**Background**
Electronics and small assembly shops lay solder paste and adhesive by hand, with uneven beads and waste. We want to sell them, from our catalogue, a three-axis benchtop dispensing robot that lays dots and lines from a syringe.

**Goals**
- Working strokes 400 x 400 mm across the work and 100 mm in height.
- 800 mm/s across the work, 300 mm/s in height.
- 8 kg on the table, 5 kg on the head.
- Repeatability ±0.05 mm.
- Work from flat boards on the bare table to housings 100 mm high.
- After a needle change, the robot finds the new tip itself.
- Jobs are started from the front, and points are taught while watching the needle closely.

**Constraints**
- 300 robots a year, at a works cost under €2,600.
- It stands, with its leads, on a standard bench 750 mm deep. It takes at most 900 mm of the bench's width and 850 mm of height.
- At most 70 kg, so that two people can place it.
- 230 V through an IEC C14 inlet, 200 W mean. Shop air at up to 0.6 MPa through 6 mm tube.
- It takes 70 cc barrels of 32 mm diameter with Luer lock, and half-inch needles.
- Indoor use. Falling drips must not land on the guides.
- An emergency stop must cut motor power, and the head must not sink when power fails.
- We have machining, sheet metal, welding and assembly in house. Our suppliers offer castings, forgings, extrusions, plastic and rubber mouldings, gears, springs, coatings, circuit boards, pneumatics and motion parts.

The designer's answer:

**What has to move, and how fast**

Two loads set the drives: 8 kg on the table and 5 kg at the needle. With the parts that carry them, I estimate up to 12.5 kg moving in each horizontal direction, and about 6.2 kg in height. At 3 m/s² an axis reaches 800 mm/s in 107 mm. That takes 12.5 x 3 = 38 N, and with 10 N allowed for friction 48 N.

The first choice is what moves front to back. A travelling bridge over a fixed table would carry beam, columns and loaded head, some 29 kg. It would need 97 N, and both its feet would have to be driven in step. So the bridge stands still and carries X and Z, and the work rides under it on Y.

The price of this is depth. A 400 mm table with 406 mm between its buffers would sweep 806 mm, more than the bench has. I make the table 206 x 192 x 12, with M5 holes on a 50 mm grid, and let larger fixture plates overhang it.

**One drive kit, three times**

A screw of 10 mm lead would have to turn at 4,800 rpm for 800 mm/s, where a stepper has little torque left. A 20-tooth pulley of 3 mm pitch gives 60 mm a turn, so 800 rpm is enough. The cost aim rules out servos, so I take NEMA 23 steppers of 2 N m. With about 0.9 N m left at that speed, the belt pulls 0.9 / 0.00955 = 94 N against the 48 N needed. All three axes share motor size, pulley, 15 mm belt, idler, motor plate and belt clamp. Only Y gets an encoder.

Each belt is tensioned to 55 N a strand, so motor shaft and idler pin carry 110 N. The motor is sunk through its wall on a hat-shaped plate, which leaves 13 mm from its face to the belt's middle, or 1.4 N m. In the idler pin's 5 mm journal, 110 N on 9 mm gives about 81 MPa. Even tripled by the notch at its shoulder, that is little against the 900 MPa yield of quenched and tempered 42CrMo4.

X and Y each run on two 15 mm ball rails, 88 mm apart. Two buffers at each end meet the carriage 3 mm beyond the stroke. They have to take ½ x 12.5 x 0.8² = 4 J.

**Keeping the needle still under an overhanging head**

The needle hangs 217 mm in front of the beam's rail seats. With 5 kg there and the head's own weight, the beam feels about 16 N m of twist. A closed box would resist it best, but I could not get motor, rails and cables into it. I choose an H: the axis runs in the front channel, motor and cables lie in the rear one. The twist becomes opposed forces of 16 / 0.138 = 116 N on the two flanges. Each flange is 8 x 133 over 508 mm and bends 0.003 mm as a simply supported beam, which moves the needle about 0.01 mm.

Z has one rail with two blocks 41 mm apart. The payload's 50 N on a 136 mm lever loads each block with 166 N. The Z motor sits on top, so the weight hangs on the short strand of the belt. Weight, 3 m/s² and the same 10 N of friction together ask for about 90 N, and the motor gives 126 N at 300 mm/s. A spring-applied brake of 2 N m on the motor's tail holds the 0.58 N m of the hanging load.

A 100 mm stroke cannot serve both flat boards and tall housings with clearance. Instead of a longer axis, the syringe holder slides 36 mm by hand in two slots. Set high, the needle ranges from 34 to 134 mm over the table; set low, it reaches the bare table. A ring light barrier beside the table finds the tip, with its beams 24.5 mm over the table's face.

**Metal for 300 a year**

Side beams, columns, X beam and Y bed are 6063 extrusions, because their long ledges, ribs and channels then need no milling; only ends, rail seats and openings are machined. The base's end plates are 12 mm 6061, cut by laser. Saddles, the Z unit's plates and blocks and the table are milled from 6061. Steel sheet of 1.5 and 2 mm closes the base; the hood's sides and lid are 5052, which keeps the moving head lighter, and its back is steel. Sheet needs no tools of its own, which suits the cost aim. I pay for plastics moulds only on the controller's front and the pendant's shells.

An extruded cover, 164 mm wide, spans the Y rails, and the saddle reaches out under its skirts. The X rails lie under the beam's top flange, and the Z rail inside the hood.

**Air, stop and leads**

The dispensing controller hangs on the left of the base. It holds regulator, solenoid valve, exhaust valve and a venturi that keeps a slight vacuum between shots. At 0.6 MPa the barrel's 29 mm bore pushes its cap up with 396 N, so the cap hooks under the barrel's flange.

A sloping console at the front and a pendant on a 1.5 m cord share the same 20-key mat and board. The stop button goes to a safety relay. The brake and the air valve drop at once, X and Y are to ramp down at 3 m/s², and 0.5 s after the stop two relays cut the motor supply. The ramp takes 0.8 / 3 = 0.27 s and 107 mm. The model still notes 0.11 s and 44 mm, which must be changed: that would ask for up to about 80 N, but near the motor the short strand of an X or Y belt goes slack at about 55 N. At 3 m/s² the ramp asks for at most 12.5 x 3 = 38 N. The motors' mechanical output at rated force and speed is 2 x 94 x 0.8 + 126 x 0.3 = 188 W, so I choose a 350 W, 48 V supply.

The head's leads climb the left column, part at a coupler in the beam and cross in a chain of 70 mm radius. A smaller chain serves the calibrator.

**Putting it together**

The Y axis is built and its belt tensioned on the bench, while its motor screws are open from below. The base's front plate, the side beams and then the rear plate are doweled and bolted on round it. The bridge is built apart and dropped onto two dowels, one in a hole and one in a slot, so that it cannot bind. The head follows, then console, bottom plate and feet. Leads are plugged from above before the two decks close the base; saddle, cover and table then follow on Y. Each deck has four screws, and the right one also holds the foot of the small chain.

**Check**

- Strokes: met as travel, 400 x 400 x 100 mm, with 3 mm spare at each end. At the right, though, the calibrator and its chain stand up to 44 mm over the table's face, and the needle must stay above them.
- Speeds and payloads: met on calculated force, at most 48 N of 94 N on X and Y and about 90 N of 126 N on Z.
- Repeatability: to be tested. A full step is 60 / 200 = 0.3 mm, so ±0.05 mm depends on microstepping.
- Work height: met on the table itself; with the holder 10 mm down, so that the tip can be found, the needle clears a 100 mm housing by 134 - 10 - 100 = 24 mm. On a full plate over the calibrator it is missed, as only 134 - 10 - 50 = 74 mm are left, less the plate.
- Finding the tip: met with the holder at least 10 mm below its top setting. The tip then gets down to 24.3 mm, just under the beams, and the 3 mm of spare travel takes up the needle's tolerance. A full plate needs an opening over the calibrator for needle and holder.
- Front controls and close teaching: met; the start buttons are on the console, and the pendant's cord reaches some 0.7 m past the front right corner.
- Bench: met. With its leads the robot takes 727 mm of depth, and it is 785 mm wide and 760 mm high. The mains lead isn't in the model, but has 116 mm behind its inlet. With a 400 mm fixture plate it is missed by 62 mm: for the needle to reach all of it, the plate must sit 37 mm forward of the table's middle. It then runs 85 mm out past the console, and 727 + 85 = 812 mm.
- Mass: about 60 kg estimated, to be weighed.
- Supply: 230 V and the C14 inlet are met; 200 W mean is to be measured.
- Air and barrels: met; 6 mm inlet, valve and barrel cap rated for 0.7 MPa, and a 32.4 mm ring for the 32 mm barrel, drawn with Luer lock and half-inch needle.
- Drips: met for falling drips. Fine dust can still enter the slots beside the covers.
- Stop and power failure: to be tested, and missed if the Z belt breaks. The brake acts through the belt, so a broken Z belt lets the head fall. Before release, the Z slide needs a catch that holds the head without the belt. Its place and what trips it have to be worked out: blocks and stroke take 81 + 106 = 187 mm of the 192 mm rail, so a clamp has no room there.
- Works cost: not costed. Parts, tools and assembly have to be priced at 300 a year against the €2,600 before release.

Two more weak spots remain. X and Z run without encoders, so a lost step shows only at the next homing; how often a job must home them has to be worked out. And with the calibrator fitted, a full 400 x 400 plate must stand on posts about 50 mm high to clear it and its chain. The plate's thickness, opening and posts have to be worked out once you have answered the question below. The model still lacks the Z catch and a full plate with its opening and posts.

May a full plate run 812 - 750 = 62 mm past your bench, and may 100 mm housings be kept to the small table?

design.py (build123d, millimetres) builds the pieces and their assembly, and ends with product, the parts list, where each made piece names the folder of its shop programs. Its other words: bodies: what moves as one, the first standing still; joins: how the copies of a body hold; joints: a tree, each at 0 in the pose drawn; holds_by: the pair that keeps a setting, or hand, or load; stops: copies that meet at the end of a range; loops: pins that close a linkage; couples: gears, screws, belts and cables; cables: drawn only; order: each copy with the way it comes from, and how far; show: about six seconds of the product at work; carries: the load of its use; yearly: how many are made in a year; spec: the ratings, loads, sizes and flows of such a product; drives: what moves each axis; tools: tool points with their payload. Part 1 of 5:

FILE: design.py
"""Benchtop dispensing robot, 400 x 400 x 100: a table on Y under a fixed bridge that carries X and Z, all three on toothed belts."""

import math
from collections import defaultdict
from functools import cache

from build123d import *


# Shop standards
SHEET, THICK_SHEET, DRAFT = 1.5, 2, 0.6
PITCH = {3: 0.5, 4: 0.7, 5: 0.8, 6: 1, 8: 1.25, 10: 1.5}
TAP_DRILL = {3: 2.5, 4: 3.3, 5: 4.2, 6: 5, 8: 6.8, 10: 8.5}
CLEARANCE = {3: 3.4, 4: 4.5, 5: 5.5, 6: 6.6, 8: 9, 10: 11}
CAP_HEAD = {3: 5.5, 4: 7, 5: 8.5, 6: 10, 8: 13}  # ISO 4762
COUNTERBORE = {3: 6, 4: 7.5, 5: 9.5, 6: 11}
COUNTERSINK = 2.24  # head of ISO 10642, in diameters
DOWEL, DOWEL_TIGHT, DOWEL_SLIP, DOWEL_DEPTH = 4, 3.98, 4.05, 9
STANDOFF_HOLE, PILOT_HOLE = 4.2, 2.4  # for clinch standoffs M3 and tapping screws 2.9
CLINCH_HOLE = {3: 4.2, 4: 5.4}  # for clinch nuts
INSERT_HOLE, INSERT_DEPTH, INSERT_BOSS = 4, 4.5, 8  # for heat-set inserts M3 x 3
STUD_D, STUD_L = 7, 10.5  # weld studs with an M4 bore
GROMMET, WIDE_GROMMET, CORD = 10, 16, 5
UP, DOWN, RIGHT, LEFT, BACK, FRONT = (0, 0, 1), (0, 0, -1), (1, 0, 0), (-1, 0, 0), (0, 1, 0), (0, -1, 0)
BOTH = (1, -1)


def grid(xs, ys):
    return [(x, y) for x in xs for y in ys]


def pair(size, middle=0):
    return middle + size, middle - size


# Base; its origin is the middle of the underside
BASE_HALF, BASE_HEIGHT, FOOT_HEIGHT = 290, 138, 34
BASE_MIDDLE, SPAN_HALF, END_PLATE = 290, 266, 12
INNER_HALF = 254  # between the side beams, and between the columns
SIDE_WIDTH, SIDE_WEB, SIDE_FLANGE = BASE_HALF - INNER_HALF, 5, 14
RIB_Z, FLANGE_Z = 33, BASE_HEIGHT - SIDE_FLANGE / 2
DECK_Z = BASE_HEIGHT - SHEET
FRAME_SCREW_X, FRAME_DOWELS = 279, grid((262,), (RIB_Z, FLANGE_Z))
FOOT_D, FOOT_PAD, FOOT_X, FOOT_YS = 66, 18, 263, (-244, 213)
TRAY_SCREW_YS, TRAY_SCREW_Z, TRAY_FLANGE = (-235, -63, 109, 250), 11, 22
TRAY_HALF = BASE_HALF - SIDE_WEB - 0.5  # it goes between the side beams with 0.5 to spare on each side
POST_DEPTH, POST_SCREW_X, POST_SCREW_ZS = 24, 270, pair(12, BASE_HEIGHT / 2)
PLATE_WINDOW = (68, 240, 14, 114)  # x from, x to, z from, z to
PANEL_SCREWS = grid((247, 0, -247), (24, 104))
DECK_EDGE, DECK_SCREW_X, DECK_SCREW_YS, DECK_REAR_SCREW_X = 78, 86, (-220, 0, 220), 235
CONSOLE_SCREW_XS, CONSOLE_STUDS = (-200, 0, 200), grid(pair(170), (127,))

# Console; its origin is on the underside, in the base's front face
CONSOLE_HALF, CONSOLE_OUT, SLOPE_TOP, SLOPE_FOOT = 255, 61, 117, 75
SLOPE_ANGLE = math.degrees(math.atan2(SLOPE_TOP - SLOPE_FOOT, CONSOLE_OUT))
SLOPE = Pos(0, 0, SLOPE_TOP) * Rot(SLOPE_ANGLE, 0, 0)  # on the slope's face, from its upper edge
BUTTON_HOLE, BUTTONS, STOP_AT = 22.3, grid(pair(219.5), (-36,)), (-28, 40)
KEYPAD_AT, KEYPAD_PANEL = (74.5, -36.5), (233, 58, 1)
KEYPAD_BOARD, BOARD = (224, 57), 1.6
DISPLAY_X, DISPLAY, DISPLAY_VIEW = -71.5, (74, 52, 4), (70, 48)
KEY, MAT = (12, 11), 2.5
KEYS = grid((9, 29, 45.5, 62, 78.5, 100), (16, 0, -16)) + grid((-7.5,), pair(8.5))
KEYPAD_SCREWS = grid((-27,), pair(23)) + [(89.25, 24.5), (89.25, -24.5)]
KEY_HEIGHT, KEY_WEB, KEY_WEB_T, SWITCH_ROOM = 4.2, 1.5, 0.5, 1.7

# The kit that all three axes share: x along the travel, z up from the rail's seat
TRAVEL, Z_TRAVEL, OVERRUN = 400, 100, 3
STROKE_HALF = TRAVEL / 2 + OVERRUN
RAIL_W, RAIL_H, RAIL_Y = 15, 12.5, 44
RAIL_PITCH = 60  # a stock rail's hole pitch
RAIL_LENGTH, RAIL_HOLES = 502, [RAIL_PITCH * k for k in range(-4, 5)]  # the blocks stay on it while the buffers give
Z_RAIL_LENGTH, Z_RAIL_HOLES = 192, (-RAIL_PITCH, 0, RAIL_PITCH)
RAIL_GRIP, SEAT_WALL, SHOULDER, SEAT_STOCK = 7.2, 10, (3, 2), 0.5
BLOCK_L, BLOCK_W, BLOCK_TOP, BLOCK_HOLE_Y, BLOCK_XS = 40, 34, 24, 13, pair(20.5)
BLOCK_SCREWS = grid(BLOCK_XS, [y + s for y in pair(RAIL_Y) for s in pair(BLOCK_HOLE_Y)])
BLOCK_SCREW_Z = BLOCK_TOP + 2.6
BELT_PITCH, PULLEY_TEETH, BELT_WIDTH, BELT_BACK, BELT_TOOTH, BELT_Z = 3, 20, 15, 1.2, 1.2, 4.5  # HTD 3M
LEAD = BELT_PITCH * PULLEY_TEETH
PULLEY_R = round(LEAD / math.tau - 0.38, 2)
GROOVE_R, GROOVE_D, WHEEL_SCREW_R = PULLEY_R - 0.3, 2.1, 7.5
FLANGE_D, WHEEL_Z0, WHEEL_Z1 = 24, 3, 21
MOTOR_X, IDLER_X, BELT_MIDDLE = 222, -240, BELT_Z + BELT_WIDTH / 2
MOTOR_SIDE, MOTOR_LENGTH, MOTOR_FLANGE, MOTOR_PILOT, SHAFT_D, SHAFT_L, SHAFT_FLAT = 57, 76, 5, 38.1, 8, 21, 3.5  # NEMA 23
MOTOR_HOLES, TAIL_SCREWS, BRAKE_LENGTH, ENCODER_LENGTH = grid(pair(23.57), pair(23.57)), grid((0,), pair(22)), 40, 18
# The motor is sunk through the seat wall: the belt pulls 13 from its face, 1.4 N m at 55 N a strand
MOTOR_PLATE, PLATE_WALL, PLATE_SKIN, PLATE_INSIDE = (58, 96, 6), 3, 4, MOTOR_SIDE / 2 + 0.5
MOTOR_Z, PLATE_Z = WHEEL_Z0 - PLATE_SKIN, -SEAT_WALL - MOTOR_PLATE[2]
SLACKEN, TIGHTEN, PLATE_SLOTS = 8, 2, grid(pair(14), pair(39))  # the belt passes over the flanges once the motor is 6.4 inward
PLATE_SCREWS = [(x - (SLACKEN - TIGHTEN) / 2, y) for x, y in PLATE_SLOTS]
MOTOR_WINDOW = (MOTOR_PLATE[0] + SLACKEN + TIGHTEN + 14, 2 * (PLATE_INSIDE + PLATE_WALL) + 1, 6.5)
IDLER_BORE, IDLER_CORE = 5, 7
PIN_SHANK, PIN_SEAT, PIN_JOURNAL, PIN_DEPTH, PIN_COLLAR, PIN_TOP, CLIP_GROOVE, CLIP_T = 6.02, 5.99, IDLER_BORE - 0.01, 9, 9, 23, 4, 0.7
CLAMP_X, CLAMP_L, CLAMP_H, CLAMP_BACK, CLAMP_SINK = -8.5, 18, 20, 6.5, 3
CLAMP_HEEL, CLAMP_HEEL_Z, CLAMP_RELIEF, CLAMP_RELIEF_Z, CLAMP_PLATE_T = 1, 1, 1.5, -4, 5  # the heel is 0.2 lower than the belt's back
CLAMP_TEETH, CLAMP_GROOVE_D = [(BELT_PITCH * (k - 2.5), -GROOVE_R) for k in range(6)], 2
CLAMP_SCREWS, CLAMP_GRIP, CLAMP_PLATE_SCREWS = grid(pair(4.5), (2.5,)), 6.5, grid(pair(5), (-1.5,))
CLAMP_POCKET = ((0, -4.5), CLAMP_L + 0.1, 29, 3.5)  # middle, length, width, corner
SENSOR_AT, SENSOR_SCREW_XS, SENSOR_BASE, SENSOR_LEAD = (-217, 19.5), pair(9), 3, (-191, 19.5)
FLAG_L, FLAG_DROP, FLAG_FOOT, FLAG_T, FLAG_SCREWS = 16, 16, 11.5, 1, grid(pair(4), (-7,))
# Two buffers at each end of X and Y take 4 J in 3.5 mm; the carriage can go 6.5 past first touch before anything else meets
BUFFER_D, BUFFER_H, BUFFER_STUD, BUFFERS, Z_BUFFER_H = 10, 10, 8, grid(pair(12), (29.5,)), 4
SPACER_D, SPACER_L = 12, 15

# Y axis
Y_SEAT_Z, Y_POSE = 130, -176
Y_CLAMP = Pos(Y_POSE + CLAMP_X, 0, BLOCK_TOP)
BED_HALF, BED_SHOULDER, BED_RIB_Y, BED_DEPTH = 92, 66, 58, 34
BED_TOP, BED_SCREW_Y = DECK_Z - Y_SEAT_Z, 72
BED_END_SCREWS, BED_DOWELS = grid(pair(BED_RIB_Y), (-7, -27)), grid(pair(RAIL_Y), (-SEAT_WALL / 2,))
Y_COVER_HALF, Y_COVER_TOP, Y_COVER_SKIRT, COVER_WALL, Y_SKIRT_T = 82, 45, 13, 2.5, 4.5
Y_END_X, Y_END_T, Y_COVER_SCREW_Z = 259, 10, 37
SADDLE_HALF = Y_END_X - Y_END_T / 2 - BUFFER_H - STROKE_HALF
CHEEK_HALF, CHEEK_Y0, CHEEK_Y1, SADDLE_TOP, WING_TOP = 57.5, 88, 100, 40, 31
TABLE, TABLE_X, TABLE_Z = (192, 206, 12), 4, 51
TABLE_SCREWS, TABLE_DOWELS = grid(pair(40), pair(94)), grid((0,), pair(94))
TABLE_GRID, TABLE_EDGE_XS = grid((-75, -25, 25, 75), (-75, -25, 25, 75)), (-69, -23, 23, 69)

# Needle calibrator; its origin is on the table's face, under the middle of the box
CALIBRATOR_AT, CALIBRATOR, WELL_D, NEEDLE_HOLE = (142.5, 22), (75, 104, 34), 46, 16
SHELF_X1, SHELF_HALF, SHELF_H, SHELF_WALL = 40.5, 56, 24, 8
SHELF_X0 = CHEEK_Y1 - CALIBRATOR_AT[0]
SHELF_SCREW_YS, SHELF_SCREW_Z = (-38, 2), -18
CALIBRATOR_SCREWS, BARRIER_SCREWS = grid((0,), pair(44)), [(20, 20), (-20, -20)]
BARRIER_H = 27.5  # its beams cross 3 under its top
Y_BRACKET_YS, Y_BRACKET_SCREW_YS, Y_BRACKET_SCREW_Z = (-28, 32), (-18, 22), -6

# Columns; the origin is the foot of the front edge on the inner face
COLUMN_Y, COLUMN_DEPTH, COLUMN_HEIGHT, COLUMN_OVER, CAP_T = 435, 115, 390, 44.5, 6
COLUMN_GROOVE_YS, COLUMN_GROOVE = (45, 91), (7, 6)
COLUMN_PORTS, COLUMN_DOWEL, DOWEL_SLOT = grid((16,), (9.5, *COLUMN_GROOVE_YS)), (29, 91), 7
COLUMN_CELLS = [(4, 32, 17, 38), (4, 32, 52, 84), (4, 21, 98, 111)]
COLUMN_RIB_YS, COLUMN_CABLE = (22, 57.5, 101), (18, 68)
COLUMN_COVER_SCREWS = [(COLUMN_RIB_YS[1], 364), (COLUMN_RIB_YS[0], 273), (COLUMN_RIB_YS[2], 273), (COLUMN_RIB_YS[1], 240)]
CAP_SCREWS = grid((27,), pair(48, COLUMN_DEPTH / 2))
HOLSTER_Z, HOLSTER_H, HOLSTER_OUT, HOLSTER_HALF, HOLSTER_T, HOLSTER_SCREW_ZS = 101.5, 23, 60, 42, 3, pair(6)
FILTER_Z, FILTER_BRACKET, FILTER_FOOT_X, FILTER_SCREW_Y, FILTER_SCREW_ZS = 317.5, (18, 39, 31), 26, 31, pair(8.5)

# X axis
X_SEAT_Y, X_SEAT_Z, X_POSE = 474, 495, -191
BEAM_HALF, BEAM_OPENING, BEAM_FLANGE, BEAM_LIP, BEAM_BACK, BEAM_BOSS_Y = 73, 55, 8, 6, -94, 50
BEAM_FRONT = X_SEAT_Y - COLUMN_Y
BEAM_END_SCREWS = grid(pair(56), [BEAM_FRONT - y for y in COLUMN_GROOVE_YS])
BEAM_DOWELS, LIP_NOTCH = grid((BEAM_FLANGE / 2 - BEAM_HALF,), (29.5, -66)), 10
COUPLER_AT, COUPLER, COUPLER_SCREW_YS = (-190, -7), (26, 26, 32), pair(18)
BEAM_COVER_SCREWS, BEAM_CABLE_SLOT, BEAM_CABLE_X = grid((-230, 0, 230), pair(69)), (40, 26), -128
HOSE_HOLE = (-232, -20)
STRIP_HALF, STRIP_T, STRIP_GROOVE_Y, STRIP_SCREW_X, STRIP_SCREW_YS = 41, 3, 26, 249, pair(33)
X_END_T, X_END_FOOT, X_END_SCREWS = 10, BLOCK_TOP + 0.5, grid(pair(24), (29.5,))
X_SADDLE_HALF = STRIP_SCREW_X - X_END_T / 2 - BUFFER_H - STROKE_HALF
X_SADDLE_TOP, WING_Y, WING_W, WING_Z, WING_SCREW_XS = 32, 47.5, 10, 54, pair(22)

# Z unit: x upward from the spine's foot, z forward from the rail's seat
Z_FOOT, Z_POSE = 411, 196
HOOD_HALF, HOOD_HEIGHT, HOOD_FRONT, HOOD_BACK, HOOD_CHAMFER, HOOD_STEP, LID_T = 54, 349, 48, -104, 10, 163, 3
SPINE_HALF, SPINE_T, SPINE_LENGTH = HOOD_HALF - SHEET, 12, HOOD_HEIGHT - LID_T
BACK_T, BACK_FOOT, BACK_TOP, BACK_HALF, BACK_EDGE_XS = 15, 26, 219, 40, (176, 204)
SPINE_SCREWS = grid((60,), pair(30)) + grid((190,), pair(42))
SPINE_DOWELS, SPINE_DOWEL_OUT = grid((60, 200), (-(RAIL_W + DOWEL) / 2,)), 3.5  # they enter the back plate, and the rail is pushed against their other ends
HOOD_SPINE_XS, HOOD_BACK_SCREWS, LID_SCREW_YS = (8, 157), [(336, -96), (173, -96), (171, -38)], pair(42)
HOOD_FRONT_SCREW = (7, 39)
HOOD_CABLE, HOOD_HOSE = (312, 36), (250, -60)
Z_CARRIAGE_HALF, Z_CARRIAGE_W, Z_CARRIAGE_TOP, Z_RIB_Y, Z_BRIDGE_Z, Z_PLATE_T = 40, 62, 31, 26, 52, 10
Z_BELT_Z = Z_BRIDGE_Z - BLOCK_TOP  # the level from which the kit's motor, belt and idler are measured
MOTOR_SPACER_L = Z_BELT_Z + PLATE_Z
Z_MOTOR_X, Z_IDLER_X, Z_CLAMP_X, Z_FLAG_AT, Z_SENSOR_AT, Z_SENSOR_LEAD = 304, 22, 1.5, (25, 30), (229, 30), (229, 45)
Z_FOOT_L, Z_HEAD_L = Z_POSE - Z_TRAVEL - OVERRUN - Z_CARRIAGE_HALF - Z_BUFFER_H, 22
Z_HEAD_X = Z_POSE + OVERRUN + Z_CARRIAGE_HALF + Z_BUFFER_H
Z_RAIL_X, Z_BLOCK_SCREW_YS, Z_BUFFER_AT = (Z_FOOT_L + Z_HEAD_X) / 2, pair(24), (-Z_RIB_Y, 36)
Z_STRIP_HALF, Z_STRIP_FRONT, Z_STRIP_SCREW_Z, Z_SLOT = 36, 68, 58, (23, 245, 63.5)
Z_STRIP_SCREW_XS = (16, Z_HEAD_X + Z_HEAD_L / 2)
BRIDGE_HALF, BRIDGE_SCREWS = 39, grid(pair(22), pair(Z_RIB_Y))
TOOL_HALF, TOOL_WAIST, TOOL_Z = 50, 38.5, 73
TOOL_SCREW_XS, CHEEK_SCREW_XS, CHEEK_DOWEL_XS = (-28.5, 0, 28.5), pair(34.5), pair(8)
TOOL_HOLE_XS, TOOL_HOLE_YS = [43 + 20 * k for k in range(4)], pair(10)

# Syringe and holder: z up from the tool plate's foot, -y out from its face
NEEDLE_OUT, BARREL_D, BARREL_FOOT, BARREL_TOP, LUER_D = 53, 32, -7, 127, 11
LUER_L, LUER_THREAD, LUER_PITCH, HUB_L = 11, 7.8, 2.5, 19  # Luer lock, ISO 80369-7
CANNULA = 12.7  # a stock needle of half an inch
NEEDLE_TIP = BARREL_FOOT - LUER_L - HUB_L - CANNULA
BARREL_BORE, FLANGE_L, FLANGE_T, SEAL_CORD, SEAL_Z = 29, 52, 2.5, 2.5, -6
HOLDER_HALF, HOLDER_PLATE, HOLDER_BLOCK, HOLDER_TOP, NOSE_T, NOSE_CHAMFER = 16, 8, 31, 98, 8, 8
HOLDER_HOLES, HOLDER_SIDE_HOLES, NOSE_HOLE_XS, SMALL_HOLE = grid(TOOL_HOLE_YS, (83,)), [(-14, 54), (-17, 49), (-23, 42), (-14, 17)], pair(4), 2.5
# The holder is let down by hand to suit the work: at its lowest the needle reaches the bare table
HOLDER_DROP, HOLDER_SCREWS, HOLDER_SLOT = 36, grid(pair(6.5), (19,)), 5
GUIDE_PIN_ZS, GUIDE_GROOVE, SHORT_DOWEL_DEPTH = (52, 90), (DOWEL + 0.1, 4.5), 6
NOSE_LEAD_IN, RING_LEAD_IN, LEAD_IN_ANGLE = 3, 2.5, 30
RING_Z, RING_T, RING_D, EAR_HALF, EAR_OUT, RING_SLIT, THUMB_Y = 60, 12, 38.5, 8, 33, 3, -23
RING_BORE, RING_DOWELS = BARREL_D + 0.4, grid(pair(12.5), (-25,))

# Cable chains: bend radius, links in the half turn, height, width, links lying and links on top as drawn
X_CHAIN, Y_CHAIN = dict(r=70, turn=6, h=29, w=50, low=3, high=6), dict(r=37, turn=4, h=18, w=28, low=14, high=1)
X_CHAIN_BEND, Y_CHAIN_BEND = (45, 527), (209, 110)
CHAIN_WALL, CHAIN_LIFT, CHAIN_SCREW_X, Y_CHAIN_LIFT = 2, 1, 8, 2.5
X_BRACKET_SCREWS, DECK_CABLE = grid((263,), (-4, 40)), (Y_CHAIN_BEND[0], 546)

# Dispensing controller; its origin is the foot of the front face, in the middle
CASE_HALF, CASE_DEPTH, CASE_HEIGHT, CASE_R, CASE_Y = 60, 216, 238, 6, 380
BEZEL_DEPTH, BEZEL_RECESS, BEZEL_SKIN, BEZEL_RAIL, BEZEL_SILL = 8, 1, 2.8, 14, 26
LUG_X, LUG_T = CASE_HALF - SHEET - 0.1, 3.2
CASE_SCREW_YS, CASE_SCREW_ZS, CASE_MOUNTS = (16, 208), (40, 207), grid((30, 136), (RIB_Z, FLANGE_Z))
TIMER_Z, TIMER_BOARD, TIMER_SCREWS = 146, (104, 136), grid(pair(48), (62, -16, -62))
TIMER_KEY, TIMER_KEYS, TIMER_KEY_HEIGHT = (22, 15), grid((-28.5, 0, 28.5), (-34.5, -54.5)), 4.3
TIMER_DISPLAY_Y, TIMER_DISPLAY, TIMER_VIEW, LENS = 28.5, (64, 49, BEZEL_SKIN + MAT), (58, 43), (78, 64, 1)
KNOB_Z, KNOB_X, KNOB_OUT, STEM_D, STEM_FLAT = 55, 27, 30, 6, 2.5
BIG_KNOB, SMALL_KNOB, KNOB_DISH, KNOB_SCREW_Z = (43, 27), (21, 16), (16, 0.5), 21
REGULATOR_NECK, THROTTLE_NECK = 16, 12
REGULATOR_PORTS, THROTTLE_PORTS = [(7.5, -6), (-7.5, -6), (0, 7)], [(5, 0), (-5, 0)]  # in, out, gauge
AIR_UNITS, AIR_SCREW_YS = {"Solenoid valve": (-8, 100), "Venturi": (-41.5, 100), "Exhaust valve": (-27.5, 172), "Manifold": (30, 140)}, pair(12)
VALVE_AT, VENTURI_AT, EXHAUST_AT, MANIFOLD_AT = AIR_UNITS.values()
PORT_Y, PORT_Z, PORT_X, EXHAUST_PORT_X = 27, 14.5, 5.5, 14
AIR_IN, AIR_OUT, CASE_SOCKET = (MANIFOLD_AT[0], SHEET + PORT_Z), (30, 100), (-20, 170)
FITTINGS = {"Inlet": (AIR_IN, 14, 6), "Outlet": (AIR_OUT, 12, 4)}  # place, thread, tube

# Teach pendant: x down its length from the middle, z out of its face
PENDANT_LENGTH, PENDANT_HEAD, PENDANT_GRIP, PENDANT_T, PENDANT_WALL, PENDANT_SKIN = 234, 55, 41, 46, 2.5, 3.5
PENDANT_SHOULDER, PENDANT_LEDGE, PENDANT_OUT, PENDANT_SPLIT = (-28, 4), 5, 53.5, -16
PENDANT_WELL = 6.6
CORD_LOOP = (-220, 40)  # the pendant's cord is 1.5 m long and lies on the bench behind the base: the x where it turns back, and the loop's width
PENDANT_SCREWS = grid((-104,), pair(44)) + grid((104,), pair(32))

# Electrics on the bottom plate and the rear panel
DRIVERS, DRIVER, DRIVER_SCREW_YS = grid((-205, -125, -45), (60,)), (76, 118, 34), pair(56)
MAIN_SUPPLY_AT, MAIN_SUPPLY, LOGIC_SUPPLY_AT, LOGIC_SUPPLY = (180, 20), (115, 215, 30, pair(75)), (180, -150), (82, 99, 30, pair(27.5))  # width, length, height, screws
SUPPLIES, SMALL_SCREW_YS = {"Motor supply": (MAIN_SUPPLY_AT, MAIN_SUPPLY), "Logic supply": (LOGIC_SUPPLY_AT, LOGIC_SUPPLY)}, pair(30)
RELAYS, RELAY, MAINS_FILTER_AT, MAINS_FILTER = grid((100, 64), (150,)), (30, 40), (190, 180), (40, 28)  # width and height
REGEN_AT, REGEN, SAFETY_AT, SAFETY, SAFETY_SCREW_YS = (30, 60), (40, 30), (75, -140), (90, 45), pair(46)
EARTH_AT, BONDING_AT, FRAME_EARTH, DECK_EARTH, PANEL_EARTH, CONSOLE_EARTH = (235, 200), (235, 150), (250, 80), (225, 120), (230, 74), (190, 35)
MOTION_AT, MOTION_BOARD, MOTION_SCREWS, MOTION_LIFT = (-165, -130), (160, 130), grid(pair(75), pair(60)), 10
MOTION_PORTS = {"Z driver": (-58, 57), "X driver": (-37, 57), "Y driver": (-16, 57), "Z home": (4, 57), "X home": (18, 57), "Y home": (32, 57), "calibrator": (52, 57),
                "buttons": (-60, -57), "keypad": (-43, -57), "pendant": (-25, -57), "brake": (-8, -57), "supply ready": (4, -57), "safety": (17, -57), "dispenser": (35, -57),
                "left fan": (74, 46), "right fan": (74, 33), "I/O": (74, 2), "24 V": (74, -44)}
KEYPAD_PORT, TIMER_PORTS = (-60, 0), {"robot": (-18, 3), "valve": (2, 3), "sensor": (26, -4)}
FANS, FAN_SIDE, FAN_T, FAN_SCREWS = grid(pair(112), (64,)), 80, 25, grid(pair(35.75), pair(35.75))
INLET_AT, INLET, INLET_SCREW_YS = (197, 44), (48, 28), pair(20)  # IEC 60320 C14
INLET_DEPTH, INLET_LEADS = 28, ((0, 5), (16, 3))  # place and diameter of the mains and earth leads
BOOT_WALL, BOOT_STRETCH, BOOT_GAP = 2, 1.6, 2
SOCKETS = {"pendant": ((197, 96), 9), "dispenser": ((-197, 96), 15), "I/O": ((-197, 56), 25)}  # a size of D-sub for each, so that no plug fits another's socket
SOCKET_PITCH, SOCKET_H, JACK_POST, PLUG_FLANGE = {9: 25, 15: 33.3, 25: 47}, 11, 5, 2  # IEC 60807-3

# Where the sub-assemblies stand in the product
BASE = Pos(0, BASE_MIDDLE, FOOT_HEIGHT)
CONSOLE = Pos(0, 0, FOOT_HEIGHT)
DECK_TOP = FOOT_HEIGHT + BASE_HEIGHT
Y_AXIS = BASE * Pos(0, 0, Y_SEAT_Z) * Rot(0, 0, 90)
X_AXIS = Pos(0, X_SEAT_Y, X_SEAT_Z) * Rot(90, 0, 0)
Z_SEAT_Y = X_SEAT_Y - WING_Z - BACK_T - SPINE_T
Z_AXIS = Pos(X_POSE, Z_SEAT_Y, Z_FOOT) * Rot(90, 0, 0) * Rot(0, 0, 90)
Z_SLIDE = Z_AXIS * Pos(Z_POSE, 0, 0)
HOLDER = Pos(X_POSE, Z_SEAT_Y - TOOL_Z - Z_PLATE_T, Z_FOOT)
TABLE_TOP = FOOT_HEIGHT + Y_SEAT_Z + TABLE_Z + TABLE[2]
SHELF = Pos(CALIBRATOR_AT[0], BASE_MIDDLE + Y_POSE + CALIBRATOR_AT[1], TABLE_TOP)
CASE = Pos(-BASE_HALF - SPACER_L - CASE_HALF, CASE_Y, FOOT_HEIGHT)
HOLSTER = Pos(INNER_HALF + COLUMN_OVER, COLUMN_Y + COLUMN_RIB_YS[1], DECK_TOP + HOLSTER_Z)
PENDANT = HOLSTER * Pos(PENDANT_OUT, 0, HOLSTER_H / 2 + PENDANT_SHOULDER[1]) * Rot(0, 90, 0)
REAR_PANEL = BASE * Pos(0, SPAN_HALF + END_PLATE, 0) * Rot(90, 0, 0)  # z points into the base
for chain in (X_CHAIN, Y_CHAIN):
    chain["pitch"] = 2 * chain["r"] * math.sin(math.pi / 2 / chain["turn"])
    chain["links"] = chain["low"] + chain["turn"] + chain["high"]
    chain["screws"] = grid((chain["h"] / 2 + CHAIN_SCREW_X,), pair(chain["w"] / 2 - 8))
# A chain's origin is its fixed pivot, with x along the lying run
X_CHAIN["at"] = Pos(X_CHAIN_BEND[0] - X_CHAIN["low"] * X_CHAIN["pitch"], X_CHAIN_BEND[1], X_SEAT_Z + BEAM_HALF + CHAIN_LIFT + X_CHAIN["h"] / 2)
Y_CHAIN["at"] = Pos(Y_CHAIN_BEND[0], Y_CHAIN_BEND[1] + Y_CHAIN["low"] * Y_CHAIN["pitch"], DECK_TOP + CHAIN_LIFT + Y_CHAIN["h"] / 2) * Rot(0, 0, -90)
for chain in (X_CHAIN, Y_CHAIN):
    chain["end"] = chain["at"] * Pos((chain["low"] - chain["high"]) * chain["pitch"], 0, 2 * chain["r"])
    chain["foot"] = chain["h"] / 2 + CHAIN_LIFT
    chain["fixed screws"] = [chain["at"] * Pos(-x, y, -chain["foot"]) for x, y in chain["screws"]]
X_CHAIN["moving screws"] = [X_CHAIN["end"] * Pos(-x, y, -X_CHAIN["foot"]) for x, y in X_CHAIN["screws"]]
Y_CHAIN["moving screws"] = [Y_CHAIN["end"] * Pos(-x, y, Y_CHAIN["h"] / 2 + Y_CHAIN_LIFT) for x, y in Y_CHAIN["screws"]]


# Features that many pieces share
def facing(way, point=(0, 0, 0)):
    """A place whose z points the given way."""
    turn = {UP: (0, 0, 0), DOWN: (180, 0, 0), RIGHT: (0, 90, 0), LEFT: (0, -90, 0), BACK: (-90, 0, 0), FRONT: (90, 0, 0)}[way]
    return Pos(*point) * Rot(*turn)


def on(way, level, points):
    """Places on the face that looks the given way at that level; the points give the two other coordinates."""
    k = [abs(v) for v in way].index(1)
    return [facing(way, (*p[:k], level, *p[k:])) for p in points]


def about(middle, points):
    return [(middle[0] + x, middle[1] + y) for x, y in points]


def seen_from(frame, places):
    return [tuple((frame.inverse() * p).position) for p in places]


def block(xs, ys, zs, mode=Mode.ADD):
    with Locations((min(xs), min(ys), min(zs))):
        Box(*(abs(b - a) for a, b in (xs, ys, zs)), align=Align.MIN, mode=mode)


def boss(places, d, height):
    with Locations(*places):
        Cylinder(d / 2, height, align=(Align.CENTER, Align.CENTER, Align.MIN))


def drill(places, d, depth):
    with Locations(*places):
        Cylinder(d / 2, depth, align=(Align.CENTER, Align.CENTER, Align.MAX), mode=Mode.SUBTRACT)


def tap(places, size, depth):
    """A blind thread; the drill goes three pitches further."""
    drill(places, size, depth)
    drill(places, TAP_DRILL[size], depth + 3 * PITCH[size])


def counterbore(places, size, depth, grip):
    drill(places, CLEARANCE[size], depth)
    drill(places, COUNTERBORE[size], depth - grip)


def countersink(places, size, depth):
    drill(places, CLEARANCE[size], depth)
    head = COUNTERSINK * size / 2
    with Locations(*places):
        Cone(CLEARANCE[size] / 2, head, head - CLEARANCE[size] / 2, align=(Align.CENTER, Align.CENTER, Align.MAX), mode=Mode.SUBTRACT)


def lead_in(places, d, depth):
    """A cone at the mouth of a hole."""
    with Locations(*places):
        Cone(d / 2, d / 2 + depth * math.tan(math.radians(LEAD_IN_ANGLE)), depth, align=(Align.CENTER, Align.CENTER, Align.MAX), mode=Mode.SUBTRACT)


def outline(points):
    """A sketch through corners (a, b), or (a, b, radius) where a corner is rounded."""
    with BuildSketch() as sketch:
        corners = [p[:2] for p in points]
        if sum(a[0] * b[1] - a[1] * b[0] for a, b in zip(corners, corners[1:] + corners[:1])) < 0:
            corners.reverse()
        Polygon(*corners, align=None)
        for a, b, radius in (p for p in points if len(p) == 3):
            fillet(sketch.vertices().sort_by_distance((a, b, 0))[0], radius)
    return sketch.sketch


def symmetric(half, across=0):
    """Corners of a whole outline from those on one side; across is the coordinate that changes its sign."""
    return half + [tuple(-v if k == across else v for k, v in enumerate(p)) for p in reversed(half)]


def rectangles(points, length, width, radius=0):
    with BuildSketch() as sketch:
        with Locations(*points):
            RectangleRounded(length, width, radius) if radius else Rectangle(length, width)
    return sketch.sketch


def slots(points, length, width, angle=0):
    with BuildSketch() as sketch:
        with Locations(*points):
            SlotOverall(length, width, rotation=angle)
    return sketch.sketch


def folded(points, t, radius=None):
    """The section of a bent sheet that lies to the left of the line through the points."""
    radius, path = radius or t, [Vector(*p) for p in points]
    ways = [(b - a).normalized() for a, b in zip(path, path[1:])]
    lefts = [Vector(-w.Y, w.X) for w in ways]
    near, far = [points[0]], [tuple(path[0] + lefts[0] * t)[:2]]
    for k in range(1, len(points) - 1):
        outer = ways[k - 1].cross(ways[k]).Z > 0
        corner = path[k] + (lefts[k - 1] + lefts[k]) * (t / (1 + lefts[k - 1].dot(lefts[k])))
        near.append((*points[k], radius + t * outer))
        far.append((corner.X, corner.Y, radius + t * (not outer)))
    return outline(near + [points[-1], tuple(path[-1] + lefts[-1] * t)[:2]] + far[::-1])


def along(axis, sketch, ends, mode=Mode.ADD):
    """Extrudes a sketch, drawn in the two other coordinates, between two levels on an axis."""
    plane = {"x": Plane.YZ.offset(min(ends)), "y": Plane.XZ.offset(-max(ends)), "z": Plane.XY.offset(min(ends))}[axis]
    extrude(sketch.moved(plane.location), abs(ends[1] - ends[0]), dir=plane.z_dir, mode=mode)


def turned(points):
    """Revolves corners (radius, z) about z."""
    revolve(outline(points).moved(Plane.XZ.location), Axis.Z)


def hexagon(flats):
    with BuildSketch() as sketch:
        RegularPolygon(flats / 2, 6, major_radius=False)
    return sketch.sketch


def drafted(axis, sketch, wide, narrow, mode=Mode.ADD):
    """Like along, for a mould: the sketch has its full size at the first level, and tapers toward the second."""
    plane = {"y": Plane.XZ.offset(-wide), "z": Plane.XY.offset(wide)}[axis]
    forward = (narrow > wide) == (axis == "z")
    for face in sketch.moved(plane.location).faces():
        extrude(face if face.normal_at().dot(plane.z_dir) * (forward - 0.5) > 0 else -face, abs(narrow - wide), taper=DRAFT, mode=mode)


def circles(points, d):
    with BuildSketch() as sketch:
        with Locations(*points):
            Circle(d / 2)
    return sketch.sketch


def handed(part, hand, plane=Plane.YZ):
    """The piece as drawn for hand 1, and its mirror image for hand -1."""
    if hand > 0:
        return part
    with BuildPart() as other:
        mirror(part, about=plane)
    return other.part


CUT = Mode.SUBTRACT


# Base
def side_beam_section():
    """An outer web with a top flange, a ledge for the deck, and a rib for the feet; x = 0 is the inner edge."""
    web, (rib_top, rib_foot), under = SIDE_WIDTH - SIDE_WEB, pair(SIDE_FLANGE / 2, RIB_Z), BASE_HEIGHT - SIDE_FLANGE
    return outline([(SIDE_WIDTH, 0, 1), (SIDE_WIDTH, BASE_HEIGHT, 1), (0, BASE_HEIGHT), (0, DECK_Z), (-12, DECK_Z), (-12, DECK_Z - 7), (0, DECK_Z - 7), (0, under),
                    (web, under, 3), (web, rib_top, 3), (0, rib_top), (0, rib_foot), (web, rib_foot, 3), (web, 0)])


def dowel_slot():
    """The right column's dowel finds its own place across the base."""
    return slots(about((0, COLUMN_Y - BASE_MIDDLE), [COLUMN_DOWEL]), DOWEL_SLOT, DOWEL_SLIP)


def side_beam(hand):
    column = (0, COLUMN_Y - BASE_MIDDLE)
    rib_top = RIB_Z + SIDE_FLANGE / 2
    with BuildPart() as beam:
        along("y", side_beam_section(), pair(SPAN_HALF))
        for way, end in ((BACK, SPAN_HALF), (FRONT, -SPAN_HALF)):
            tap(on(way, end, grid((FRAME_SCREW_X - INNER_HALF,), (RIB_Z, FLANGE_Z))), 6, 16)
            drill(on(way, end, about((-INNER_HALF, 0), FRAME_DOWELS)), DOWEL_TIGHT, DOWEL_DEPTH)
        drill(on(UP, BASE_HEIGHT, about(column, COLUMN_PORTS)), CLEARANCE[8], SIDE_FLANGE)
        drill(on(UP, rib_top, about(column, COLUMN_PORTS)), 14, SIDE_FLANGE)  # way in for the columns' screws
        drill(on(UP, rib_top, grid((FOOT_X - INNER_HALF,), FOOT_YS)), 10, SIDE_FLANGE)
        countersink(on(RIGHT, SIDE_WIDTH, grid(TRAY_SCREW_YS, (TRAY_SCREW_Z,))), 4, SIDE_WEB)
        if hand > 0:
            along("z", dowel_slot(), (BASE_HEIGHT - DOWEL_DEPTH, BASE_HEIGHT), CUT)
        else:
            drill(on(UP, BASE_HEIGHT, about(column, [COLUMN_DOWEL])), DOWEL_SLIP, DOWEL_DEPTH)
            drill(on(UP, BASE_HEIGHT, about(column, [(COLUMN_CABLE[0] - 2, COLUMN_CABLE[1])])), 22, SIDE_FLANGE)
            tap(on(RIGHT, SIDE_WIDTH, about((CASE_Y - BASE_MIDDLE, 0), CASE_MOUNTS)), 5, 10)
    return handed(beam.part, hand)


@cache
def make_right_side_beam():
    return side_beam(1)


@cache
def make_left_side_beam():
    return side_beam(-1)


END_PLATE_DOWELS = symmetric(FRAME_DOWELS) + about((0, Y_SEAT_Z), BED_DOWELS)


def end_plate_features():
    """Windows, screw holes and dowel holes of both end plates, which stand from y = 0 to their thickness."""
    x0, x1, z0, z1 = PLATE_WINDOW
    along("y", rectangles(grid(pair((x0 + x1) / 2), ((z0 + z1) / 2,)), x1 - x0, z1 - z0, 8), (0, END_PLATE), CUT)
    drill(on(FRONT, 0, grid(pair(FRAME_SCREW_X), (RIB_Z, FLANGE_Z)) + about((0, Y_SEAT_Z), BED_END_SCREWS)), CLEARANCE[6], END_PLATE)
    drill(on(FRONT, 0, END_PLATE_DOWELS), DOWEL_SLIP, END_PLATE)


@cache
def make_front_plate():
    with BuildPart() as plate:
        along("y", outline(symmetric([(BASE_HALF - 3.5, SHEET, 4), (BASE_HALF - 3.5, DECK_Z - 0.4, 4)])), (0, END_PLATE))
        end_plate_features()
        drill(on(FRONT, 0, grid(pair(POST_SCREW_X), POST_SCREW_ZS)), CLEARANCE[4], END_PLATE)
        drill(on(FRONT, 0, CONSOLE_STUDS), CLEARANCE[4], END_PLATE)
        tap(on(DOWN, SHEET, grid(CONSOLE_SCREW_XS, (END_PLATE / 2,))), 4, 8)
    return plate.part


@cache
def make_rear_plate():
    with BuildPart() as plate:
        along("y", outline(symmetric([(BASE_HALF, 0, 1), (BASE_HALF, BASE_HEIGHT, 1), (INNER_HALF, BASE_HEIGHT), (INNER_HALF, DECK_Z), (DECK_EDGE - 0.5, DECK_Z), (DECK_EDGE - 0.5, BASE_HEIGHT)])), (0, END_PLATE))
        end_plate_features()
        drill(on(FRONT, 0, PANEL_SCREWS), 4, END_PLATE)
        tap(on(FRONT, 0, [FRAME_EARTH]), 4, 8)
        tap(on(UP, DECK_Z, grid(pair(DECK_REAR_SCREW_X), (END_PLATE / 2,))), 3, 8)
    return plate.part


@cache
def make_corner_post():
    """The white corner of the base; it wraps the front plate's end and hides its screws."""
    width, half, face = BASE_HALF - CONSOLE_HALF - 0.5, BASE_HEIGHT / 2, POST_DEPTH - END_PLATE
    with BuildPart() as post:
        along("y", rectangles([(-width / 2, 0)], width, BASE_HEIGHT, 1), (0, POST_DEPTH))
        along("y", outline(symmetric([(-width - 5, half - 1.2), (-3, half - 1.2, 3.5)], 1)), (face, POST_DEPTH), CUT)
        drill(on(BACK, face, grid((FRAME_SCREW_X - BASE_HALF,), (*pair(FLANGE_Z - half), *pair(RIB_Z - half)))), COUNTERBORE[6], 7)
        tap(on(BACK, face, [(POST_SCREW_X - BASE_HALF, z - half) for z in POST_SCREW_ZS]), 4, 7.5)
    return post.part


DECK_SCREWS = grid((DECK_SCREW_X,), DECK_SCREW_YS) + [(DECK_REAR_SCREW_X, SPAN_HALF + END_PLATE / 2)]


def deck(hand):
    """A lid over the electrics on one side of the Y bed; it lifts out after four screws."""
    with BuildPart() as lid:
        block((DECK_EDGE, INNER_HALF - 0.5), (-SPAN_HALF + 0.5, SPAN_HALF + END_PLATE), (0, SHEET))
        drill(on(UP, SHEET, DECK_SCREWS), CLEARANCE[3], SHEET)
        if hand > 0:
            drill(on(UP, SHEET, [p[:2] for p in seen_from(BASE, Y_CHAIN["fixed screws"])]), CLINCH_HOLE[3], SHEET)
            drill(on(UP, SHEET, [(DECK_CABLE[0], DECK_CABLE[1] - BASE_MIDDLE)]), GROMMET, SHEET)
    return handed(lid.part, hand)


@cache
def make_right_deck():
    return deck(1)


@cache
def make_left_deck():
    return deck(-1)


FLANGED_UNITS = [*(("Stepper driver", at, DRIVER_SCREW_YS) for at in DRIVERS), *(("Stop relay", at, SMALL_SCREW_YS) for at in RELAYS),
                 ("Safety relay", SAFETY_AT, SAFETY_SCREW_YS), ("Regen clamp", REGEN_AT, SMALL_SCREW_YS), ("Mains filter", MAINS_FILTER_AT, SMALL_SCREW_YS)]
TRAY_NUTS = [p for _, at, ys in FLANGED_UNITS for p in about(at, grid((0,), ys))]


@cache
def make_bottom_plate():
    half, t = TRAY_HALF, THICK_SHEET
    with BuildPart() as tray:
        along("y", folded([(-half, TRAY_FLANGE), (-half, 0), (half, 0), (half, TRAY_FLANGE)], t), pair(SPAN_HALF - 1))
        for way, side in ((RIGHT, half), (LEFT, -half)):
            drill(on(way, side, grid(TRAY_SCREW_YS, (TRAY_SCREW_Z,))), CLINCH_HOLE[4], t)
        drill(on(UP, t, grid(pair(FOOT_X), FOOT_YS)), 12, t)
        drill(on(UP, t, TRAY_NUTS), CLINCH_HOLE[3], t)
        drill(on(UP, t, [EARTH_AT, BONDING_AT]), CLINCH_HOLE[4], t)  # the earth screws; the coat is masked round them
        drill(on(UP, t, [p for at, size in SUPPLIES.values() for p in about(at, grid((0,), size[3]))]), CLEARANCE[3], t)
        drill(on(UP, t, about(MOTION_AT, MOTION_SCREWS)), STANDOFF_HOLE, t)
        along("z", slots(grid((-150, -50, 50, 150), (-240, -228, -216)), 80, 5), (0, t), CUT)  # air intake
    return tray.part


def socket_screws(pins):
    return grid(pair(SOCKET_PITCH[pins] / 2), (0,))


def socket_body(at, pins, play=0):
    return rectangles([at], SOCKET_PITCH[pins] - 6 + play, SOCKET_H + play, 2)


@cache
def make_rear_panel():
    """Drawn as seen from inside the base: y is upward, and the inner face is z = 0."""
    with BuildPart() as panel:
        along("z", rectangles([(0, BASE_HEIGHT / 2)], 2 * INNER_HALF, BASE_HEIGHT - 6, 3), (-SHEET, 0))
        drill(on(UP, 0, PANEL_SCREWS + [p for at in FANS for p in about(at, FAN_SCREWS)]), CLEARANCE[4], SHEET)
        drill(on(UP, 0, about((0, Y_SEAT_Z), BED_END_SCREWS)), 12, SHEET)
        for y in range(-32, 33, 8):
            along("z", slots([(x, z + y) for x, z in FANS], round(2 * math.sqrt(38**2 - y**2)), 5), (-SHEET, 0), CUT)
        along("z", rectangles([INLET_AT], INLET[0] + 0.6, INLET[1] + 0.6), (-SHEET, 0), CUT)
        drill(on(UP, 0, about(INLET_AT, grid((0,), INLET_SCREW_YS))), CLINCH_HOLE[3], SHEET)
        for at, pins in SOCKETS.values():
            along("z", socket_body(at, pins, 0.6), (-SHEET, 0), CUT)
            drill(on(UP, 0, about(at, socket_screws(pins))), CLEARANCE[3] - 0.2, SHEET)
    return panel.part


# Console and keypad
CONSOLE_LINE = [(POST_DEPTH, BASE_HEIGHT), (0, BASE_HEIGHT), (0, SLOPE_TOP), (-CONSOLE_OUT, SLOPE_FOOT), (-CONSOLE_OUT, 0), (POST_DEPTH, 0)]
KEYPAD = SLOPE * Pos(*KEYPAD_AT)


def keypad_openings():
    """Where the display and the keys come through a panel."""
    with BuildSketch() as sketch:
        add(rectangles([(DISPLAY_X, 0)], DISPLAY[0] + 1, DISPLAY[1] + 1, 0.5))
        add(rectangles(KEYS, KEY[0] + 1, KEY[1] + 1, 2))
    return sketch.sketch


@cache
def make_console():
    with BuildPart() as console:
        along("x", folded(CONSOLE_LINE, SHEET), pair(CONSOLE_HALF))
        drill([SLOPE * p for p in on(UP, 0, BUTTONS)], BUTTON_HOLE, SHEET)
        extrude(keypad_openings().moved(KEYPAD), -SHEET, mode=CUT)
        drill([KEYPAD * p for p in on(UP, 0, KEYPAD_SCREWS)], STANDOFF_HOLE, SHEET)
        drill(on(DOWN, 0, grid(CONSOLE_SCREW_XS, (POST_DEPTH - END_PLATE / 2,))), CLEARANCE[4], SHEET)
    return console.part


def console_cheek():
    """It fills the console's end inside the fold, and is TIG welded there."""
    fall, sink = math.tan(math.radians(SLOPE_ANGLE)), SHEET / math.cos(math.radians(SLOPE_ANGLE))
    nose = SHEET - CONSOLE_OUT
    return outline([(0, SHEET), (0, SLOPE_TOP - sink), (nose, SLOPE_TOP - sink + nose * fall, SHEET), (nose, SHEET, SHEET)])


@cache
def make_right_console_cheek():
    with BuildPart() as cheek:
        along("x", console_cheek(), (0, SHEET))
    return cheek.part


@cache
def make_left_console_cheek():
    with BuildPart() as cheek:
        along("x", console_cheek(), (0, SHEET))
        drill(on(LEFT, 0, [STOP_AT]), BUTTON_HOLE, SHEET)
    return cheek.part


@cache
def make_keypad_panel():
    with BuildPart() as panel:
        along("z", rectangles([(0, 0)], *KEYPAD_PANEL[:2], 1.5), (0, KEYPAD_PANEL[2]))
        along("z", rectangles([(DISPLAY_X, 0)], *DISPLAY_VIEW, 0.5), (0, KEYPAD_PANEL[2]), CUT)
        along("z", rectangles(KEYS, KEY[0] + 1, KEY[1] + 1, 2), (0, KEYPAD_PANEL[2]), CUT)
    return panel.part


def key_mat(keys, size, height, screws):
    """Each key hangs in a thin web, with a pad 0.2 over its switch."""
    xs, ys = [x for x, _ in keys], [y for _, y in keys]
    with BuildPart() as mat:
        along("z", rectangles([((max(xs) + min(xs)) / 2, (max(ys) + min(ys)) / 2)], max(xs) - min(xs) + size[0] + 6, max(ys) - min(ys) + size[1] + 6, 2), (0, MAT))
        extrude(rectangles(keys, *size, 1.5).moved(Pos(0, 0, MAT)), height, taper=2)
        along("z", rectangles(keys, size[0] + 2 * KEY_WEB, size[1] + 2 * KEY_WEB, 3), (0, MAT - KEY_WEB_T), CUT)
        boss(on(UP, SWITCH_ROOM, keys), 5, MAT - SWITCH_ROOM)
        drill(on(UP, MAT, screws), INSERT_BOSS + 0.3, MAT)
    return mat.part


@cache
def make_key_mat():
    return key_mat(KEYS, KEY, KEY_HEIGHT, KEYPAD_SCREWS)


def circuit_board(size, screws):
    with BuildPart() as board:
        along("z", rectangles([(0, 0)], *size), (0, BOARD))
        drill(on(UP, BOARD, screws), 3.2, BOARD)
    return board.part


@cache
def make_keypad_board():
    return circuit_board(KEYPAD_BOARD, KEYPAD_SCREWS)


@cache
def make_motion_board():
    return circuit_board(MOTION_BOARD, MOTION_SCREWS)


# The kit of each axis
def motor_plate_section():
    """A hat: its brim is screwed behind the seat wall, and its crown carries the motor just under the pulley."""
    brim, outside = MOTOR_PLATE[1] / 2, PLATE_INSIDE + PLATE_WALL
    return outline(symmetric([(outside, WHEEL_Z0, 1), (outside, -SEAT_WALL, 0.5), (brim, -SEAT_WALL, 1), (brim, PLATE_Z, 1), (PLATE_INSIDE, PLATE_Z, 1), (PLATE_INSIDE, MOTOR_Z, 0.5)]))


def motor_pilot():
    return circles([(0, 0)], MOTOR_PILOT + 0.4)  # NEMA 23 pilot


def tension_slots():
    return slots(PLATE_SLOTS, SLACKEN + TIGHTEN + 6, 6)


@cache
def make_motor_plate():
    with BuildPart() as plate:
        along("x", motor_plate_section(), pair(MOTOR_PLATE[0] / 2))
        along("z", motor_pilot(), (MOTOR_Z, WHEEL_Z0), CUT)
        countersink(on(UP, WHEEL_Z0, MOTOR_HOLES), 4, PLATE_SKIN)
        along("z", tension_slots(), (PLATE_Z, -SEAT_WALL), CUT)
    return plate.part


@cache
def make_idler_pin():
    shank, collar, journal, groove = PIN_SHANK / 2, PIN_COLLAR / 2, PIN_JOURNAL / 2, CLIP_GROOVE / 2
    with BuildPart() as pin:
        turned([(0, -PIN_DEPTH), (shank - 0.5, -PIN_DEPTH), (shank, 0.5 - PIN_DEPTH), (shank, 0), (collar, 0), (collar, WHEEL_Z0 - 1), (IDLER_CORE / 2, WHEEL_Z0 - 1), (IDLER_CORE / 2, WHEEL_Z0),
                (journal, WHEEL_Z0), (journal, WHEEL_Z1), (groove, WHEEL_Z1), (groove, WHEEL_Z1 + CLIP_T + 0.05), (journal, WHEEL_Z1 + CLIP_T + 0.05),
                (journal, PIN_TOP - 0.3), (journal - 0.3, PIN_TOP), (0, PIN_TOP)])
    return pin.part


@cache
def make_belt_clamp():
    """A toothed jaw for the belt, with a heel for the clamp plate; the carriage's face is z = 0, and the jaw's head sits in a pocket there."""
    jaw, heel, relief = -PULLEY_R, -PULLEY_R - CLAMP_HEEL, CLAMP_RELIEF - PULLEY_R
    with BuildPart() as clamp:
        along("x", outline([(CLAMP_BACK, CLAMP_SINK), (heel, CLAMP_SINK), (heel, CLAMP_HEEL_Z), (relief, CLAMP_HEEL_Z), (relief, CLAMP_RELIEF_Z), (jaw, CLAMP_RELIEF_Z),
                            (jaw, -CLAMP_H), (CLAMP_BACK, -CLAMP_H)]), pair(CLAMP_L / 2))
        along("z", slots(about((0, -1), CLAMP_TEETH), CLAMP_GROOVE_D + 2, CLAMP_GROOVE_D, 90), (-CLAMP_H, CLAMP_RELIEF_Z), CUT)  # HTD 3M
        tap(on(FRONT, relief, CLAMP_PLATE_SCREWS), 3, 6)
        tap(on(UP, CLAMP_SINK, CLAMP_SCREWS), 4, 9.5)
    return clamp.part


@cache
def make_clamp_plate():
    """It rocks on the clamp's heel, and two screws draw it onto the belt's back; y = 0 is its face."""
    top = CLAMP_SINK - 0.2
    with BuildPart() as plate:
        along("y", rectangles([(0, (top - CLAMP_H) / 2)], CLAMP_L - 1, top + CLAMP_H, 1), (-CLAMP_PLATE_T, 0))
        drill(on(BACK, 0, CLAMP_PLATE_SCREWS), CLEARANCE[3], CLAMP_PLATE_T)
    return plate.part

@cache
def make_home_flag():
    with BuildPart() as flag:
        along("x", folded([(FLAG_T / 2, -FLAG_DROP), (FLAG_T / 2, 0), (-FLAG_FOOT, 0)], FLAG_T), pair(FLAG_L / 2))
        drill(on(UP, 0, FLAG_SCREWS), CLEARANCE[3], FLAG_T)
    return flag.part


def spacer(length):
    outer, bore = SPACER_D / 2, CLEARANCE[5] / 2
    with BuildPart() as tube:
        turned([(bore, 0), (outer, 0), (outer, length - 0.4), (outer - 0.4, length), (bore, length)])
    return tube.part


@cache
def make_spacer():
    return spacer(SPACER_L)


@cache
def make_motor_spacer():
    return spacer(MOTOR_SPACER_L)


def motor_window():
    return rectangles([(MOTOR_X - (SLACKEN - TIGHTEN) / 2, 0)], *MOTOR_WINDOW)


def seat_features():
    """What the Y bed and the X beam carry on the wall from z = 0 down: rails, motor, idler and sensor."""
    drill(on(UP, 0, grid(RAIL_HOLES, pair(RAIL_Y))), 4, SEAT_WALL)
    drill(on(UP, 0, about((MOTOR_X, 0), PLATE_SCREWS)), 5, SEAT_WALL)
    along("z", motor_window(), (-SEAT_WALL, 0), CUT)
    drill(on(UP, 0, [(IDLER_X, 0)]), PIN_SEAT, SEAT_WALL)
    drill(on(UP, 0, about(SENSOR_AT, grid(SENSOR_SCREW_XS, (0,)))), 3, SEAT_WALL)
    drill(on(UP, 0, [SENSOR_LEAD]), 7, SEAT_WALL)


def rail_shoulder():
    """The reference rail is pushed against this ridge."""
    edge = -RAIL_Y - RAIL_W / 2
    return rectangles([(edge - SHOULDER[0] / 2, SHOULDER[1] / 2)], *SHOULDER)


def seat_stock():
    """What the extrusion carries under both rails and on the shoulder; it is milled off in one set-up."""
    with BuildSketch() as stock:
        add(rectangles(grid(pair(RAIL_Y), (SEAT_STOCK / 2,)), RAIL_W, SEAT_STOCK))
        add(rectangles([(SEAT_STOCK / 2 - RAIL_Y - RAIL_W / 2, SHOULDER[1] / 2)], SEAT_STOCK, SHOULDER[1]))
    return stock.sketch


def clamp_seat(x, face, top):
    """A pocket that takes the belt's pull from the clamp's ends, and holes for its screws from the open side."""
    middle, *size = CLAMP_POCKET
    along("z", rectangles(about((x, 0), [middle]), *size), (face, face + CLAMP_SINK), CUT)
    counterbore(on(UP, top, about((x, 0), CLAMP_SCREWS)), 4, top - face, CLAMP_GRIP)


def saddle_features(top):
    """Holes for the four blocks, the belt clamp and the flag under a saddle."""
    counterbore(on(UP, top, BLOCK_SCREWS), 4, top - BLOCK_TOP, BLOCK_SCREW_Z - BLOCK_TOP)
    clamp_seat(CLAMP_X, BLOCK_TOP, top)
    flag = on(DOWN, BLOCK_TOP, about((CLAMP_X, SENSOR_AT[1]), FLAG_SCREWS))
    drill(flag, 3, top - BLOCK_TOP) if top - BLOCK_TOP < 10 else tap(flag, 3, 8)


# Y axis
def y_bed_section():
    rib_out, rib_in = pair(6, BED_RIB_Y)
    wall = BED_SCREW_Y + 8  # beyond it a thin ledge carries the deck
    with BuildSketch() as section:
        add(outline(symmetric([(BED_SHOULDER, 0), (BED_SHOULDER, BED_TOP), (BED_HALF, BED_TOP), (BED_HALF, 0), (wall, 0, 2), (wall, -SEAT_WALL), (rib_out, -SEAT_WALL, 2),
                               (rib_out, -BED_DEPTH, 2), (rib_in, -BED_DEPTH, 2), (rib_in, -SEAT_WALL, 2)])))
        add(rail_shoulder())
    return section.sketch


@cache
def make_y_bed():
    with BuildPart() as bed:
        along("x", y_bed_section(), pair(SPAN_HALF))
        seat_features()
        drill(on(UP, BED_TOP, grid(DECK_SCREW_YS, pair(DECK_SCREW_X))), 3, BED_TOP)
        drill(on(UP, BED_TOP, grid(pair(Y_END_X), pair(BED_SCREW_Y))), CLEARANCE[5], BED_TOP + SEAT_WALL)
        for way, end in ((RIGHT, SPAN_HALF), (LEFT, -SPAN_HALF)):
            tap(on(way, end, BED_END_SCREWS), 6, 16)
            drill(on(way, end, BED_DOWELS), DOWEL_TIGHT, DOWEL_DEPTH)
    return bed.part


@cache
def make_y_end_plate():
    half, foot, top = Y_COVER_HALF - Y_SKIRT_T - 0.2, BED_TOP, Y_COVER_TOP - COVER_WALL
    with BuildPart() as plate:
        along("x", outline(symmetric([(half, foot), (half, top, 1)])), pair(Y_END_T / 2))
        tap(on(DOWN, foot, grid((0,), pair(BED_SCREW_Y))), 5, 15)
        for way, side in ((BACK, half), (FRONT, -half)):
            tap(on(way, side, [(0, Y_COVER_SCREW_Z)]), 3, 8)
        tap(on(LEFT, -Y_END_T / 2, BUFFERS), 4, BUFFER_STUD + 0.5)
    return plate.part


def y_cover_section():
    inner, under, edge = Y_COVER_HALF - Y_SKIRT_T, Y_COVER_TOP - COVER_WALL, Y_COVER_TOP - Y_COVER_SKIRT
    return outline(symmetric([(Y_COVER_HALF, Y_COVER_TOP, 1.5), (Y_COVER_HALF, edge), (inner, edge), (inner, under, 0.5)]))


@cache
def make_y_cover():
    with BuildPart() as cover:
        along("x", y_cover_section(), pair(Y_END_X + Y_END_T / 2))
        for way, side in ((BACK, Y_COVER_HALF), (FRONT, -Y_COVER_HALF)):
            drill(on(way, side, grid(pair(Y_END_X), (Y_COVER_SCREW_Z,))), CLEARANCE[3], Y_SKIRT_T)
    return cover.part


@cache
def make_y_saddle():
    """It rides under the cover; its wings pass below the cover's skirts, and two cheeks rise to the table."""
    waist = Y_COVER_HALF + 3
    quarter = [(SADDLE_HALF, waist, 4.5), (CHEEK_HALF, waist), (CHEEK_HALF, CHEEK_Y1)]
    with BuildPart() as saddle:
        along("z", outline(symmetric(symmetric(quarter), 1)), (BLOCK_TOP, WING_TOP))
        block(pair(SADDLE_HALF), pair(CHEEK_Y0 - 12), (WING_TOP, SADDLE_TOP))
        for side in BOTH:
            block(pair(CHEEK_HALF), (side * CHEEK_Y0, side * CHEEK_Y1), (WING_TOP, TABLE_Z))
        saddle_features(SADDLE_TOP)
        tap(on(UP, TABLE_Z, TABLE_SCREWS), 5, 11)
        drill(on(UP, TABLE_Z, TABLE_DOWELS), DOWEL_TIGHT, 9)
        drill(on(FRONT, -CHEEK_Y1, [(CALIBRATOR_AT[1] + y, TABLE_Z + TABLE[2] + SHELF_SCREW_Z) for y in SHELF_SCREW_YS]), 4, CHEEK_Y1 - CHEEK_Y0)
    return saddle.part


@cache
def make_table():
    length, width, t = TABLE
    with BuildPart() as table:
        along("z", rectangles([(0, 0)], length, width, 1), (0, t))
        drill(on(UP, t, TABLE_GRID), 5, t)
        counterbore(on(UP, t, about((-TABLE_X, 0), TABLE_SCREWS)), 5, t, 6.5)
        drill(on(UP, t, about((-TABLE_X, 0), TABLE_DOWELS)), DOWEL_SLIP, t)
        for way, side in ((BACK, width / 2), (FRONT, -width / 2)):
            tap(on(way, side, grid(TABLE_EDGE_XS, (t / 2,))), 4, 8)
    return table.part
